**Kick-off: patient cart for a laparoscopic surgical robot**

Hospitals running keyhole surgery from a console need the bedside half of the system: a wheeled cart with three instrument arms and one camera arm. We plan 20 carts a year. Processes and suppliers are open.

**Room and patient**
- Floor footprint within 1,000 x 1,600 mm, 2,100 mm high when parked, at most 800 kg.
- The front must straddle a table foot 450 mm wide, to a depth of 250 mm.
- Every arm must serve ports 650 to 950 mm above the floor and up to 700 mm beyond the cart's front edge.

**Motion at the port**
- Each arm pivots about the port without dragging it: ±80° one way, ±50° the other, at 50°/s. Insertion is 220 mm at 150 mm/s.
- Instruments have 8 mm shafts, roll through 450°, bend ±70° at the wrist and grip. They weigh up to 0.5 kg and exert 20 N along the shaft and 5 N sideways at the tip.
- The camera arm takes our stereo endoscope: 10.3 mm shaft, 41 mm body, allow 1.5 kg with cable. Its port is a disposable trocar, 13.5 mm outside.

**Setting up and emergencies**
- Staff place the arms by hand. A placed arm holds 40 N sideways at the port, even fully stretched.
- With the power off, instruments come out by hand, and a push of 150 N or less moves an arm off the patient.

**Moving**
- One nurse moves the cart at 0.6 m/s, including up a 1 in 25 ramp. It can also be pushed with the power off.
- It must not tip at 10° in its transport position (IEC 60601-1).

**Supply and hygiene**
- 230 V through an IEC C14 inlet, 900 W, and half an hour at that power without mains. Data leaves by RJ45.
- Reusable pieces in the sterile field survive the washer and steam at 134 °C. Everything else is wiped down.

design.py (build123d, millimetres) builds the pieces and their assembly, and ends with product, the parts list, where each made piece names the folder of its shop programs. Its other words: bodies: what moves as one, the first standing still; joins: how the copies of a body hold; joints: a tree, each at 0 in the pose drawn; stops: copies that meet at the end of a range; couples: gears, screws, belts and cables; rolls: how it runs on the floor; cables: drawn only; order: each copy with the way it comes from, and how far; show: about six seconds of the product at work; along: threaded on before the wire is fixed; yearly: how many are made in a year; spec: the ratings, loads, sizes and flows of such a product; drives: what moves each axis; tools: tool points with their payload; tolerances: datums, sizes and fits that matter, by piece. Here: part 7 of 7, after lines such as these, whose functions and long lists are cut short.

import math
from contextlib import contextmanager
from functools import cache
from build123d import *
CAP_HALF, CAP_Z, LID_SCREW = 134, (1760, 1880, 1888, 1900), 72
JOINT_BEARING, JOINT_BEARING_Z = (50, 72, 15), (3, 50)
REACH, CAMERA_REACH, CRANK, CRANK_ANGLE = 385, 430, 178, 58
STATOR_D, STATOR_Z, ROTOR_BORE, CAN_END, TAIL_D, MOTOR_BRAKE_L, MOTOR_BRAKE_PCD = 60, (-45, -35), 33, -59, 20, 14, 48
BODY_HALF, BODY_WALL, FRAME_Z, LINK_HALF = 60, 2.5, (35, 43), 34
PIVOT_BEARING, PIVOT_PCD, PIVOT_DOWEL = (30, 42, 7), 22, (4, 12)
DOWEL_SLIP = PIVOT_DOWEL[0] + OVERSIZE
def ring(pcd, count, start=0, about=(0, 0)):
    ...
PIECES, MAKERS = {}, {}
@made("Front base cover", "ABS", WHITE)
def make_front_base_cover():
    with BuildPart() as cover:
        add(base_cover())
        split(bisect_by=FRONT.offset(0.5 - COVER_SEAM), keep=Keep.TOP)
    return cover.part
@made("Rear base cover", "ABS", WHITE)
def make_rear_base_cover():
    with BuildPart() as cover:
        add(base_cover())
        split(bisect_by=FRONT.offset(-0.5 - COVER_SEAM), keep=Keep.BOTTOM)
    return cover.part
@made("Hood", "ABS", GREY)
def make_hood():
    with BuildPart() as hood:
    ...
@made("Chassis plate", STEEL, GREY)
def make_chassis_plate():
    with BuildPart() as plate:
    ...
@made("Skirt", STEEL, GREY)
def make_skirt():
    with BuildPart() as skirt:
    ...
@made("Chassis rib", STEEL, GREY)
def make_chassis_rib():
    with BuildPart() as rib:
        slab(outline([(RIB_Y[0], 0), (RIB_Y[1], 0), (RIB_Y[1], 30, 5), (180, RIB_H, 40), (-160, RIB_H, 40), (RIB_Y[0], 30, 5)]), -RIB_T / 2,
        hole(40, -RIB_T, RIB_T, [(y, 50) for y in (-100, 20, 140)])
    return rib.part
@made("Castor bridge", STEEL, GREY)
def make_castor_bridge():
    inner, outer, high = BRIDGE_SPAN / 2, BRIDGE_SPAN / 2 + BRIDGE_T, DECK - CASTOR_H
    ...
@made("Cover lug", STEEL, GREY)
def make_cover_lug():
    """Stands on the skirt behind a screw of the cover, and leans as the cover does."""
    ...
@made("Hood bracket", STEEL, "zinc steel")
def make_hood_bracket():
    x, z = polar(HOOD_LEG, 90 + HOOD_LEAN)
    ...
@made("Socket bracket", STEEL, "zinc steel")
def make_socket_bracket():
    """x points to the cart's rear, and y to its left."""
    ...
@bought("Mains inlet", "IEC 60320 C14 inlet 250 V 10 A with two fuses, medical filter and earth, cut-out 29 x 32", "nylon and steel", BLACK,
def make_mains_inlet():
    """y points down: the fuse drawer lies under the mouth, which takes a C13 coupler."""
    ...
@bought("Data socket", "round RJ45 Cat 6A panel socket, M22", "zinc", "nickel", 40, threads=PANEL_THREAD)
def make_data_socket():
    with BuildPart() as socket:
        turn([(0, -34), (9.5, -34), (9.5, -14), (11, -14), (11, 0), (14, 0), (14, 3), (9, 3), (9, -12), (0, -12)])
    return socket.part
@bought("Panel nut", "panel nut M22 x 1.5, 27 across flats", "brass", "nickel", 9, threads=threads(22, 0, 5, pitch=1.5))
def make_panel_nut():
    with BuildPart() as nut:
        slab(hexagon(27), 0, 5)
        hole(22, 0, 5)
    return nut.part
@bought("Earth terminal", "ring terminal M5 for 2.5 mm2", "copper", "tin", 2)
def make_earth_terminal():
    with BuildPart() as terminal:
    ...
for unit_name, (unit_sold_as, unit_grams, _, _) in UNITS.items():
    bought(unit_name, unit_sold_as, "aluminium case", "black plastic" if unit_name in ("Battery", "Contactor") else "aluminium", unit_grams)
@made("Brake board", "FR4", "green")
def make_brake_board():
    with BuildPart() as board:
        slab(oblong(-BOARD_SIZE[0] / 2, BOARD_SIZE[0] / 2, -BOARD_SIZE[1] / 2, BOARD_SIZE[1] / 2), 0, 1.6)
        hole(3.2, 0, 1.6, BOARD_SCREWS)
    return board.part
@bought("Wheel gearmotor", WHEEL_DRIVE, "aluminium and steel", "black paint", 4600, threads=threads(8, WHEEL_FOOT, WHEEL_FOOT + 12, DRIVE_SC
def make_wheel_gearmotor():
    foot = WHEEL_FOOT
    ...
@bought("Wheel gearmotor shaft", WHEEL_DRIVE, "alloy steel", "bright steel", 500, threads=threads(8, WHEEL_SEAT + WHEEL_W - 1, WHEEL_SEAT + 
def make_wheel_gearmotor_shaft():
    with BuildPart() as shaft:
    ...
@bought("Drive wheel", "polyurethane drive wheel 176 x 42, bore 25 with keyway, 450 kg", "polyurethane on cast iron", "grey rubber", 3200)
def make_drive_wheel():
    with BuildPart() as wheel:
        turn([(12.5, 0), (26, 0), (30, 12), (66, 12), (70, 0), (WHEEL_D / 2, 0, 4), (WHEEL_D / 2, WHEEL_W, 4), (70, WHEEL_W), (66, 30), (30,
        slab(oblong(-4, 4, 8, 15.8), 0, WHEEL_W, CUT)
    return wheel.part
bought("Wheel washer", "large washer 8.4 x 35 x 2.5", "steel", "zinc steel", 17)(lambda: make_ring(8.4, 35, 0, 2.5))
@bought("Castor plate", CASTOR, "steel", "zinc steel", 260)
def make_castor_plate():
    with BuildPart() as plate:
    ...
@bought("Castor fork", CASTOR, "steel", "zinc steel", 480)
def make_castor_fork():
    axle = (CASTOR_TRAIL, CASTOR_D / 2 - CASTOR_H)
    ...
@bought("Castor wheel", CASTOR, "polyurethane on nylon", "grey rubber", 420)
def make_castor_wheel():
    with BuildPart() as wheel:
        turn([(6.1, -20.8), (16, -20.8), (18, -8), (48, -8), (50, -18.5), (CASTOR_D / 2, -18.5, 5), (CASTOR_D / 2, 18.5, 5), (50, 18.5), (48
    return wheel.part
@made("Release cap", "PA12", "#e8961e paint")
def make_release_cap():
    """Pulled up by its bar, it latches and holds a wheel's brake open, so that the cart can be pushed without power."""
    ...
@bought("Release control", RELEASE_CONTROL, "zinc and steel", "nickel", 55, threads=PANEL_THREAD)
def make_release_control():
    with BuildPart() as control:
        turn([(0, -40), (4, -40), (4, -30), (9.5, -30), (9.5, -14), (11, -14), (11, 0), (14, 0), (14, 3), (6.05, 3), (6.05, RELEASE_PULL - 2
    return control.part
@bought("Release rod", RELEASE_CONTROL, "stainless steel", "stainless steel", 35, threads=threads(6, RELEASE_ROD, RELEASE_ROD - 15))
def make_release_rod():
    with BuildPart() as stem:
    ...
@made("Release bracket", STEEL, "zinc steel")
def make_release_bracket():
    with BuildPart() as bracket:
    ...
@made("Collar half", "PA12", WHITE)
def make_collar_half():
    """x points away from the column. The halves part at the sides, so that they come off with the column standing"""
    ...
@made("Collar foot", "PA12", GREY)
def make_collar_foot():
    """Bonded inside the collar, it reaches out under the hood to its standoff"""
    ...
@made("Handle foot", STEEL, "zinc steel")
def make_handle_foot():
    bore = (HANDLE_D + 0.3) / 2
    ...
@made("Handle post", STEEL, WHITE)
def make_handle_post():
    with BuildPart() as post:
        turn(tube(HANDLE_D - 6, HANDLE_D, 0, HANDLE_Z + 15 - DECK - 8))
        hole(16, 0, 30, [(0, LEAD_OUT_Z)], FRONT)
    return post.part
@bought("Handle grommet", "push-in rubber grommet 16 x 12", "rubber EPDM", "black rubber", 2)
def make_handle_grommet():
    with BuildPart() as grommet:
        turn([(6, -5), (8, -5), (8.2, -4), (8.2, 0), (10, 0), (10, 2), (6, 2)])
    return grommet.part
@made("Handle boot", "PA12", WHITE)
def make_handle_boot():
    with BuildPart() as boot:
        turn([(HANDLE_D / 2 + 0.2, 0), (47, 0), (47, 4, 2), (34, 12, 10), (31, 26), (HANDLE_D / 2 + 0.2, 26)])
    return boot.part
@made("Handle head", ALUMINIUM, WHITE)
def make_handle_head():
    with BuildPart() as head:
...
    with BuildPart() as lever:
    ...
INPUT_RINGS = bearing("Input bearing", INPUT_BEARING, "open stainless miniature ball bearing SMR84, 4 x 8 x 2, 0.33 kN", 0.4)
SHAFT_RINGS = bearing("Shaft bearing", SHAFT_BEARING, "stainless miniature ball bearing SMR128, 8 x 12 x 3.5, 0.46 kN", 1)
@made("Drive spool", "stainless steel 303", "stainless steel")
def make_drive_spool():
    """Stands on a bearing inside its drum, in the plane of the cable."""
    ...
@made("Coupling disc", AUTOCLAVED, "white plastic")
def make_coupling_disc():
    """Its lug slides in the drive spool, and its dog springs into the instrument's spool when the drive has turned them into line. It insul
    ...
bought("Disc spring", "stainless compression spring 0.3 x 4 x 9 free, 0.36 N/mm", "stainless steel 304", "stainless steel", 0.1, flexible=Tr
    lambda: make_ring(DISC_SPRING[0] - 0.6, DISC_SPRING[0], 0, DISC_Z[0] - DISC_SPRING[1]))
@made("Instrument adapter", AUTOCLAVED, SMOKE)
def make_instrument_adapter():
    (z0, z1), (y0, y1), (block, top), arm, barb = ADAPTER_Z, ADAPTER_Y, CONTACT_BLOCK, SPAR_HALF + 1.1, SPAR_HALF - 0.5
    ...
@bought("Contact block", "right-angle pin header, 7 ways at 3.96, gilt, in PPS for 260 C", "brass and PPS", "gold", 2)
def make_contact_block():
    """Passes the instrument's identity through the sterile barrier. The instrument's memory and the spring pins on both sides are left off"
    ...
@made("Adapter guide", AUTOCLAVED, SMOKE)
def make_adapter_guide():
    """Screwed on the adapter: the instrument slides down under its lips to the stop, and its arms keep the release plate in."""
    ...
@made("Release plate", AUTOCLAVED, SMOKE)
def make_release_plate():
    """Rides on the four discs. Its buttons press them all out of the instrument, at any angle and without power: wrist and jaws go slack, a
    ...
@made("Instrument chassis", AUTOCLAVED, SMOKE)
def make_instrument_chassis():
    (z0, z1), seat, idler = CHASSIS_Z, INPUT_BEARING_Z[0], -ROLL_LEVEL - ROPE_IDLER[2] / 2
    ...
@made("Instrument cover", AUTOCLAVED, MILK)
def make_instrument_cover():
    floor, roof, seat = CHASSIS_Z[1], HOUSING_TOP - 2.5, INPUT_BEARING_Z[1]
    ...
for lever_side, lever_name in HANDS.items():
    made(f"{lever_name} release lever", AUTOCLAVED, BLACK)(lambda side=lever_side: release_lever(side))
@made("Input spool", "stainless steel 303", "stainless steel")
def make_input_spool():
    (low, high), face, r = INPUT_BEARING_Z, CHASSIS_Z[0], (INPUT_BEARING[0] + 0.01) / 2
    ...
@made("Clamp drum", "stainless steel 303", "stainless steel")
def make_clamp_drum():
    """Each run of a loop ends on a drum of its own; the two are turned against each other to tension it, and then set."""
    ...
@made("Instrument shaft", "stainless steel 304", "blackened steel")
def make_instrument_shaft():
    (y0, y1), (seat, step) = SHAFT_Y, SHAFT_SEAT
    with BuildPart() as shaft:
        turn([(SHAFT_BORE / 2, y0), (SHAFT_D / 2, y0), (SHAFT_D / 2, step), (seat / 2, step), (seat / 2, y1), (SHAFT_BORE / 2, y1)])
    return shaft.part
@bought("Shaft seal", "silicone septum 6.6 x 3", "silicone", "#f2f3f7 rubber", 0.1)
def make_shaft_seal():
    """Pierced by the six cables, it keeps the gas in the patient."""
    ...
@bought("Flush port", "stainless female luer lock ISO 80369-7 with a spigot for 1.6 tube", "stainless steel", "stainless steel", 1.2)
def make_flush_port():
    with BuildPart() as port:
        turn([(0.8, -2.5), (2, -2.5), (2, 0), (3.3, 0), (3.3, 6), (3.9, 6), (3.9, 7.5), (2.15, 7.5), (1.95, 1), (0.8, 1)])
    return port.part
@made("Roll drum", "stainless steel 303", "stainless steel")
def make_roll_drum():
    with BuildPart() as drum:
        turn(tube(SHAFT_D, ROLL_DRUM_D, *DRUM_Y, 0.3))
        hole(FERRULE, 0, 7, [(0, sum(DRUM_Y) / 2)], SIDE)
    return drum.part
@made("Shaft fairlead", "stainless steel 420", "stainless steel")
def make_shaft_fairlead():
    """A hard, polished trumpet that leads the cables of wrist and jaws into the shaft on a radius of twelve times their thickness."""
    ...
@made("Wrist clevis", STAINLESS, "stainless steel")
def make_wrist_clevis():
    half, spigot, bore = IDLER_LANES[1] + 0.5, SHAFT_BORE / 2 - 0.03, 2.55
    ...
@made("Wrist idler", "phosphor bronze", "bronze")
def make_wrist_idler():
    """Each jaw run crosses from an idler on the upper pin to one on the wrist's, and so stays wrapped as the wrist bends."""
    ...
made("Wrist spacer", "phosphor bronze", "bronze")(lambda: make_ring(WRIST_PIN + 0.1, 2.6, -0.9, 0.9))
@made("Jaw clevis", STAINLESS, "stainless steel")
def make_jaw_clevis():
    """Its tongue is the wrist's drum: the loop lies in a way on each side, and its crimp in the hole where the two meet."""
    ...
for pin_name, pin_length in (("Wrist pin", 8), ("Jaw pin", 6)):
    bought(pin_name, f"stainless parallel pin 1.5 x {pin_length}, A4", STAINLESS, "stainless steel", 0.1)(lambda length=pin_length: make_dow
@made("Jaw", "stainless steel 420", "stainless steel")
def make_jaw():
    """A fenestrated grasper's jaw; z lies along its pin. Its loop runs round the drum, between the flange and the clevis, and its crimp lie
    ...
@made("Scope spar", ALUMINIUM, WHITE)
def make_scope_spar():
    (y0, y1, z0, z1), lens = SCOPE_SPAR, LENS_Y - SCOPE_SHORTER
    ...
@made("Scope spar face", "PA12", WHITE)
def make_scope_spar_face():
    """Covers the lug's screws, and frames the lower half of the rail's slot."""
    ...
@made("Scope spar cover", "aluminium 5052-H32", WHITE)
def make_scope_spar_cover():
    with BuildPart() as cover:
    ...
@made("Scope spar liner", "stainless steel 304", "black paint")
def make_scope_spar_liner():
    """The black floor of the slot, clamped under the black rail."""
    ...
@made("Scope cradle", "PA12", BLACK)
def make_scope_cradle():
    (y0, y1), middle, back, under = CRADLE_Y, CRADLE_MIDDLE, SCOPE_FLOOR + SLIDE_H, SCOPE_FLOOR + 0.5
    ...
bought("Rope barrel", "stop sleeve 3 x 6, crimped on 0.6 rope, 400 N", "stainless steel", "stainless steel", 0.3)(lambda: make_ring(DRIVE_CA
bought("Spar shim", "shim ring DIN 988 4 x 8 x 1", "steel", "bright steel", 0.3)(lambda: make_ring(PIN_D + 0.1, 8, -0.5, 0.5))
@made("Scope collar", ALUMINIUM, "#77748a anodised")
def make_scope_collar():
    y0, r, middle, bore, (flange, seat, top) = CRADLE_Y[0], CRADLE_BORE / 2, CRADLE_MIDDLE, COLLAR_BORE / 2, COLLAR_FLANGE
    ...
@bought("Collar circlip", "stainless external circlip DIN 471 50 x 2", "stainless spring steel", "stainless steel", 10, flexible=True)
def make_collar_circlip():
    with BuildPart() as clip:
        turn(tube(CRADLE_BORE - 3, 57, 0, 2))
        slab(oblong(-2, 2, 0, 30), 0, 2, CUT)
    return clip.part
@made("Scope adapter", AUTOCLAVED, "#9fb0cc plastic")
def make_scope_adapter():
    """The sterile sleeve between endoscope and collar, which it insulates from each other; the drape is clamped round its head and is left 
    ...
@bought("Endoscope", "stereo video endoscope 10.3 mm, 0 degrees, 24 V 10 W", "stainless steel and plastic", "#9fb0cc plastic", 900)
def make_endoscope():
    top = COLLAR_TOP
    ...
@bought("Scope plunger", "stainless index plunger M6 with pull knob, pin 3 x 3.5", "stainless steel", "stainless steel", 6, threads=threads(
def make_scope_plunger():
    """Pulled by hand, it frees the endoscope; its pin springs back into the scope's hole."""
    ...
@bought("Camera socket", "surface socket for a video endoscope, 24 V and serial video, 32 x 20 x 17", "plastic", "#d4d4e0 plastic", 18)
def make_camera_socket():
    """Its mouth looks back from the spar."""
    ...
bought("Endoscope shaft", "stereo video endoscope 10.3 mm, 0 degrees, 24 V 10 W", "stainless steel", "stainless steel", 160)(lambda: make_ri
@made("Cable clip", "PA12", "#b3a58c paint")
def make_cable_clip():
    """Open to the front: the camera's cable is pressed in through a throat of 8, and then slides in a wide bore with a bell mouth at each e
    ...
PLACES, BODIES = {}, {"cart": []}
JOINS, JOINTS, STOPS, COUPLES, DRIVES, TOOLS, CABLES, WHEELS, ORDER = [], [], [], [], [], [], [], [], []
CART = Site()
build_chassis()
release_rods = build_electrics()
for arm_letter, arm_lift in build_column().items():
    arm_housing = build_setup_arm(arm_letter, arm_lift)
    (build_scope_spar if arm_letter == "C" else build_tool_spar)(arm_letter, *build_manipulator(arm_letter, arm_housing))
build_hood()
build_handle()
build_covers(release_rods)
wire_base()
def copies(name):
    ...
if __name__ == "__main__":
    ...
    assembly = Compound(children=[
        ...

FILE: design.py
        *copies("Idler post"),  # Idler post
        *copies("Pulley collar"),  # Pulley collar
        *copies("Pivot cable pulley"),  # Pivot cable pulley
        *copies("Pivot bearing outer ring"),  # Pivot bearing outer ring
        *copies("Pivot bearing inner ring"),  # Pivot bearing inner ring
        *copies("Elbow pulley"),  # Elbow pulley
        *copies("Outer link half"),  # Outer link half
        *copies("Link pulley"),  # Link pulley
        *copies("Dowel 4x12"),  # Dowel 4x12
        *copies("Dowel 10x60"),  # Dowel 10x60
        *copies("Belt idler"),  # Belt idler
        *copies("Link belt"),  # Link belt
        *copies("Idler spacer"),  # Idler spacer
        *copies("Spar lug"),  # Spar lug
        *copies("Cap screw M4x12, thread lock"),  # Cap screw M4x12, thread lock
        *copies("Pivot stub"),  # Pivot stub
        *copies("Inner link half"),  # Inner link half
        *copies("Dowel 10x30"),  # Dowel 10x30
        *copies("Pivot cap"),  # Pivot cap
        *copies("Cap screw M4x25, thread lock"),  # Cap screw M4x25, thread lock
        *copies("Elbow plate"),  # Elbow plate
        *copies("Cap screw M4x16, thread lock"),  # Cap screw M4x16, thread lock
        *copies("Pitch hub"),  # Pitch hub
        *copies("Pitch encoder ring"),  # Pitch encoder ring
        *copies("Pitch encoder reader"),  # Pitch encoder reader
        *copies("Crank belt"),  # Crank belt
        *copies("Inner body cover"),  # Inner body cover
        *copies("Cap screw M3x12"),  # Cap screw M3x12
        *copies("Outer body cover"),  # Outer body cover
        *copies("Cap screw M4x30, thread lock"),  # Cap screw M4x30, thread lock
        *copies("Bracket cover"),  # Bracket cover
        *copies("Button screw M3x6"),  # Button screw M3x6
        *copies("Base stage"),  # Base stage
        *copies("Spar cable pulley"),  # Spar cable pulley
        *copies("Headed pin 4x10"),  # Headed pin 4x10
        *copies("Knurled pin 4x64"),  # Knurled pin 4x64
        *copies("Spar rail"),  # Spar rail
        *copies("Spar block"),  # Spar block
        *copies("Idler stage"),  # Idler stage
        *copies("Spar roller"),  # Spar roller
        *copies("Roller bearing"),  # Roller bearing
        *copies("Knurled pin 4x24"),  # Knurled pin 4x24
        *copies("Tool stage"),  # Tool stage
        *copies("Small cable pulley"),  # Small cable pulley
        *copies("Rope idler hub"),  # Rope idler hub
        *copies("Rope idler"),  # Rope idler
        *copies("Knurled pin 3x12"),  # Knurled pin 3x12
        *copies("Spar lamp board"),  # Spar lamp board
        *copies("Cap screw M2x5"),  # Cap screw M2x5
        *copies("Spar lens"),  # Spar lens
        *copies("Clutch button"),  # Clutch button
        *copies("Head key"),  # Head key
        *copies("Head cover"),  # Head cover
        *copies("Cap screw M2x8"),  # Cap screw M2x8
        *copies("Spool bearing outer ring"),  # Spool bearing outer ring
        *copies("Spool bearing inner ring"),  # Spool bearing inner ring
        *copies("Drive spool"),  # Drive spool
        *copies("Disc spring"),  # Disc spring
        *copies("Instrument adapter"),  # Instrument adapter
        *copies("Coupling disc"),  # Coupling disc
        *copies("Contact block"),  # Contact block
        *copies("Release plate"),  # Release plate
        *copies("Adapter guide"),  # Adapter guide
        *copies("Cap screw M2x8, A4"),  # Cap screw M2x8, A4
        *copies("Cannula holder"),  # Cannula holder
        *copies("Cannula bowl"),  # Cannula bowl
        *copies("Cannula tube"),  # Cannula tube
        *copies("Cannula collar"),  # Cannula collar
        *copies("Cannula cap"),  # Cannula cap
        *copies("Cap valve"),  # Cap valve
        *copies("Cannula jaw"),  # Cannula jaw
        *copies("Clamp lever"),  # Clamp lever
        *copies("Instrument chassis"),  # Instrument chassis
        *copies("Roll drum"),  # Roll drum
        *copies("Shaft bearing outer ring"),  # Shaft bearing outer ring
        *copies("Shaft bearing inner ring"),  # Shaft bearing inner ring
        *copies("Instrument shaft"),  # Instrument shaft
        *copies("Wrist clevis"),  # Wrist clevis
        *copies("Wrist idler"),  # Wrist idler
        *copies("Wrist spacer"),  # Wrist spacer
        *copies("Wrist pin"),  # Wrist pin
        *copies("Jaw clevis"),  # Jaw clevis
        *copies("Jaw"),  # Jaw
        *copies("Jaw pin"),  # Jaw pin
        *copies("Shaft seal"),  # Shaft seal
        *copies("Shaft fairlead"),  # Shaft fairlead
        *copies("Input bearing outer ring"),  # Input bearing outer ring
        *copies("Input bearing inner ring"),  # Input bearing inner ring
        *copies("Input spool"),  # Input spool
        *copies("Clamp drum"),  # Clamp drum
        *copies("Set screw M3x3, A4"),  # Set screw M3x3, A4
        *copies("Knurled pin 3x24"),  # Knurled pin 3x24
        *copies("Right release lever"),  # Right release lever
        *copies("Left release lever"),  # Left release lever
        *copies("Instrument cover"),  # Instrument cover
        *copies("Flush port"),  # Flush port
        *copies("Camera lower link"),  # Camera lower link
        *copies("Link panel"),  # Link panel
        *copies("Camera upper link"),  # Camera upper link
        *copies("Camera offset link"),  # Camera offset link
        *copies("Camera yaw housing"),  # Camera yaw housing
        *copies("Cap screw M6x25"),  # Cap screw M6x25
        *copies("Camera offset lid"),  # Camera offset lid
        *copies("Threaded insert M4"),  # Threaded insert M4
        *copies("Camera outer link half"),  # Camera outer link half
        *copies("Camera link belt"),  # Camera link belt
        *copies("Camera idler spacer"),  # Camera idler spacer
        *copies("Pulley shim"),  # Pulley shim
        *copies("Camera inner link half"),  # Camera inner link half
        *copies("Scope spar"),  # Scope spar
        *copies("Scope spar liner"),  # Scope spar liner
        *copies("Spar shim"),  # Spar shim
        *copies("Scope rail"),  # Scope rail
        *copies("Scope block"),  # Scope block
        *copies("Scope spar cover"),  # Scope spar cover
        *copies("Cable clip"),  # Cable clip
        *copies("Camera socket"),  # Camera socket
        *copies("Scope spar face"),  # Scope spar face
        *copies("Trocar block"),  # Trocar block
        *copies("Trocar"),  # Trocar
        *copies("Trocar seal"),  # Trocar seal
        *copies("Trocar jaw"),  # Trocar jaw
        *copies("Trocar lever"),  # Trocar lever
        *copies("Scope cradle"),  # Scope cradle
        *copies("Knurled pin 4x6"),  # Knurled pin 4x6
        *copies("Knurled pin 4x10"),  # Knurled pin 4x10
        *copies("Rope barrel"),  # Rope barrel
        *copies("Scope collar"),  # Scope collar
        *copies("Knurled pin 2x6"),  # Knurled pin 2x6
        *copies("Collar circlip"),  # Collar circlip
        *copies("Scope adapter"),  # Scope adapter
        *copies("Endoscope"),  # Endoscope
        *copies("Endoscope shaft"),  # Endoscope shaft
        *copies("Scope plunger"),  # Scope plunger
        *copies("Rear lift post"),  # Rear lift post
        *copies("Rear upper link"),  # Rear upper link
        *copies("Rear lower link"),  # Rear lower link
        *copies("Rear yaw housing"),  # Rear yaw housing
        *copies("Rear link belt"),  # Rear link belt
        *copies("Rear crank belt"),  # Rear crank belt
        *copies("Hood"),  # Hood
        *copies("Button screw M5x8"),  # Button screw M5x8
        *copies("Handle post"),  # Handle post
        *copies("Set screw M8x10"),  # Set screw M8x10
        *copies("Handle grommet"),  # Handle grommet
        *copies("Handle boot"),  # Handle boot
        *copies("Handle head"),  # Handle head
        *copies("Handlebar"),  # Handlebar
        *copies("Set screw M6x10"),  # Set screw M6x10
        *copies("Handle grip"),  # Handle grip
        *copies("Handle pod"),  # Handle pod
        *copies("Emergency stop button"),  # Emergency stop button
        *copies("Drive joystick"),  # Drive joystick
        *copies("Power switch"),  # Power switch
        *copies("Display"),  # Display
        *copies("Front base cover"),  # Front base cover
        *copies("Rear base cover"),  # Rear base cover
        *copies("Release cap"),  # Release cap
        *copies("Cap screw M6x25, thread lock"),  # Cap screw M6x25, thread lock
    ])

product = {
    "name": "Surgical robot patient cart",
    "yearly": 20,
    "pieces": {name: PIECES[name] for name in PLACES},
    "bodies": BODIES,
    "joins": JOINS,
    "joints": JOINTS,
    "stops": STOPS,
    "couples": COUPLES,
    "drives": DRIVES,
    "tools": TOOLS,
    "tolerances": {
        "Joint spindle": {"features": [{"at": [d / 2, 0, z - 5], "size": "js5", "ra": 0.8} for d, _, z in CONE_SEATS]},
        "Joint cartridge": {"features": [{"at": [0, CUP_SEAT / 2, z + 5], "size": "JS7", "ra": 0.8} for z in JOINT_BEARING_Z]},
        "Rotor shaft": {"features": [{"at": [HUB_SEAT[0] / 2, 0, CAN_END], "size": "js6", "ra": 0.8}]},
        "Elbow pulley": {"features": [{"at": [*spot, LINK_HALF], "d": DOWEL_SLIP, "position": 0.02} for spot in PULLEY_DOWELS]},
        **{name: {"features": [{"at": [*spot, LINK_BOSS], "d": PIVOT_DOWEL[0], "position": 0.02} for spot in ring(PIVOT_PCD, 2, 0, (reach, 0))]}
           for name, reach in (("Inner link half", REACH), ("Camera inner link half", CAMERA_REACH))},
        "Sheave": {"features": [{"at": [SHEAVE_BORE / 2, 0, SHEAVE_SEAT - 5], "size": "JS7", "ra": 0.8}]},
    },
    "rolls": {"along": [0, 1, 0], "wheels": WHEELS},
    # Rails
    # - 230 V 5 A: Mains inlet with its two fuses, to the Drive supply; its earth goes to the Earth terminal on the chassis.
    # - 48 V 21 A from the Drive supply, 40 A peak from the Battery, through the Contactor's first pole: to both Wheel servo drives, to the Brake supply,
    #   and through the Controller's four arm sockets and each arm's 9 mm harness to its Yaw servo drive and on to its Arm servo drive.
    # - 24 V 8 A from the Logic supply, which hangs on the Battery ahead of the Contactor and is turned on by the Power switch:
    #   Controller, Display, Contactor's coil, the logic of all servo drives, encoders, lamps and endoscope. It feeds no brake.
    # - 24 V 25 A (12.5 A with all brakes open) from the Brake supply, behind the Contactor's first pole, and out through its second pole: to the Brake board,
    #   to the brake input of each Wheel servo drive, and by the Controller's arm sockets and the harnesses to that of each Yaw and Arm servo drive.
    # Drivers and inputs
    # - Yaw motor, its brake, its encoder and the encoder on the output: Yaw servo drive, by three leads in the yaw housing.
    # - Pitch motor, its brake, its encoder and the encoder on the output, and the tool motors with their brakes and absolute encoders: Arm servo drive, by leads in the drive body.
    # - Wheel gearmotors, with brake and encoder: a Wheel servo drive each, by one lead. Each drive has bus, safe torque off and 24 V for its logic from the Controller.
    # - Joint brakes and lift brake: by the harness. The arm's channel of the Brake board (1.9 A) switches their minus, and the first contact
    #   of its Port clutch button their plus; the second contact tells the Controller. They hold when either is off. The button's two wires
    #   come back to the board ahead of the freewheel diode, which so takes the coils' current when the button is let go.
    # - Joint and sheave encoders: the Controller's inputs, by their leads and the harness.
    # - Ring lamp: Yaw servo drive, by its lead through the last spindle. Spar lamp, Clutch button and Head keys: Arm servo drive, by the flat cable.
    # - Endoscope: its cable to the Camera socket, and on by the flat cable and the harness to the Controller and the Data socket.
    # - Display and Drive joystick: the Controller, by their leads in the handle's post.
    # - Emergency stop button: by the lead in the handle's post to the Controller, in series with the Contactor's coil and the drives' safe torque off.
    #   It takes the power from all drives, and by two poles in series from all brakes, which close whatever the drives' outputs do.
    "cables": CABLES,
    "order": ORDER,
    "show": [
        {"move": {"A setup 3": -22, "A lift": 60, "B lift": 120, "D setup 4": 25, "C lift": 60}, "seconds": 1.2},
        {"move": {"A pitch": 40, "B pitch": 30, "C pitch": 14, "D pitch": 22}, "seconds": 1},
        {"move": {"A insertion": 100, "B insertion": 70, "C insertion": 80, "D insertion": 100}, "seconds": 0.9},
        {"move": {"A yaw": 18, "B yaw": -12, "C yaw": 5, "D yaw": -16, "C roll": 45, **{f"{arm} {axis}": to for arm in "ABD" for axis, to in (("roll", 120), ("wrist", 45), ("jaws", -30), ("grip", 55))}}, "seconds": 1},
        {"move": {"A yaw": -12, "A pitch": 62, "B yaw": 6, "B pitch": 50, "C yaw": -4, "D yaw": -30, "D pitch": 44, **{f"{arm} {axis}": to for arm in "ABD" for axis, to in (("roll", -60), ("wrist", -35), ("jaws", 20), ("grip", 0))}},
         "seconds": 1.2},
        {"light": True, "seconds": 0.7},
    ],
    "spec": {"grams": 700000, "size": [None, None, CAP_Z[3]], "volts": 230, "watts": 900, "run_hours": 0.5},
}
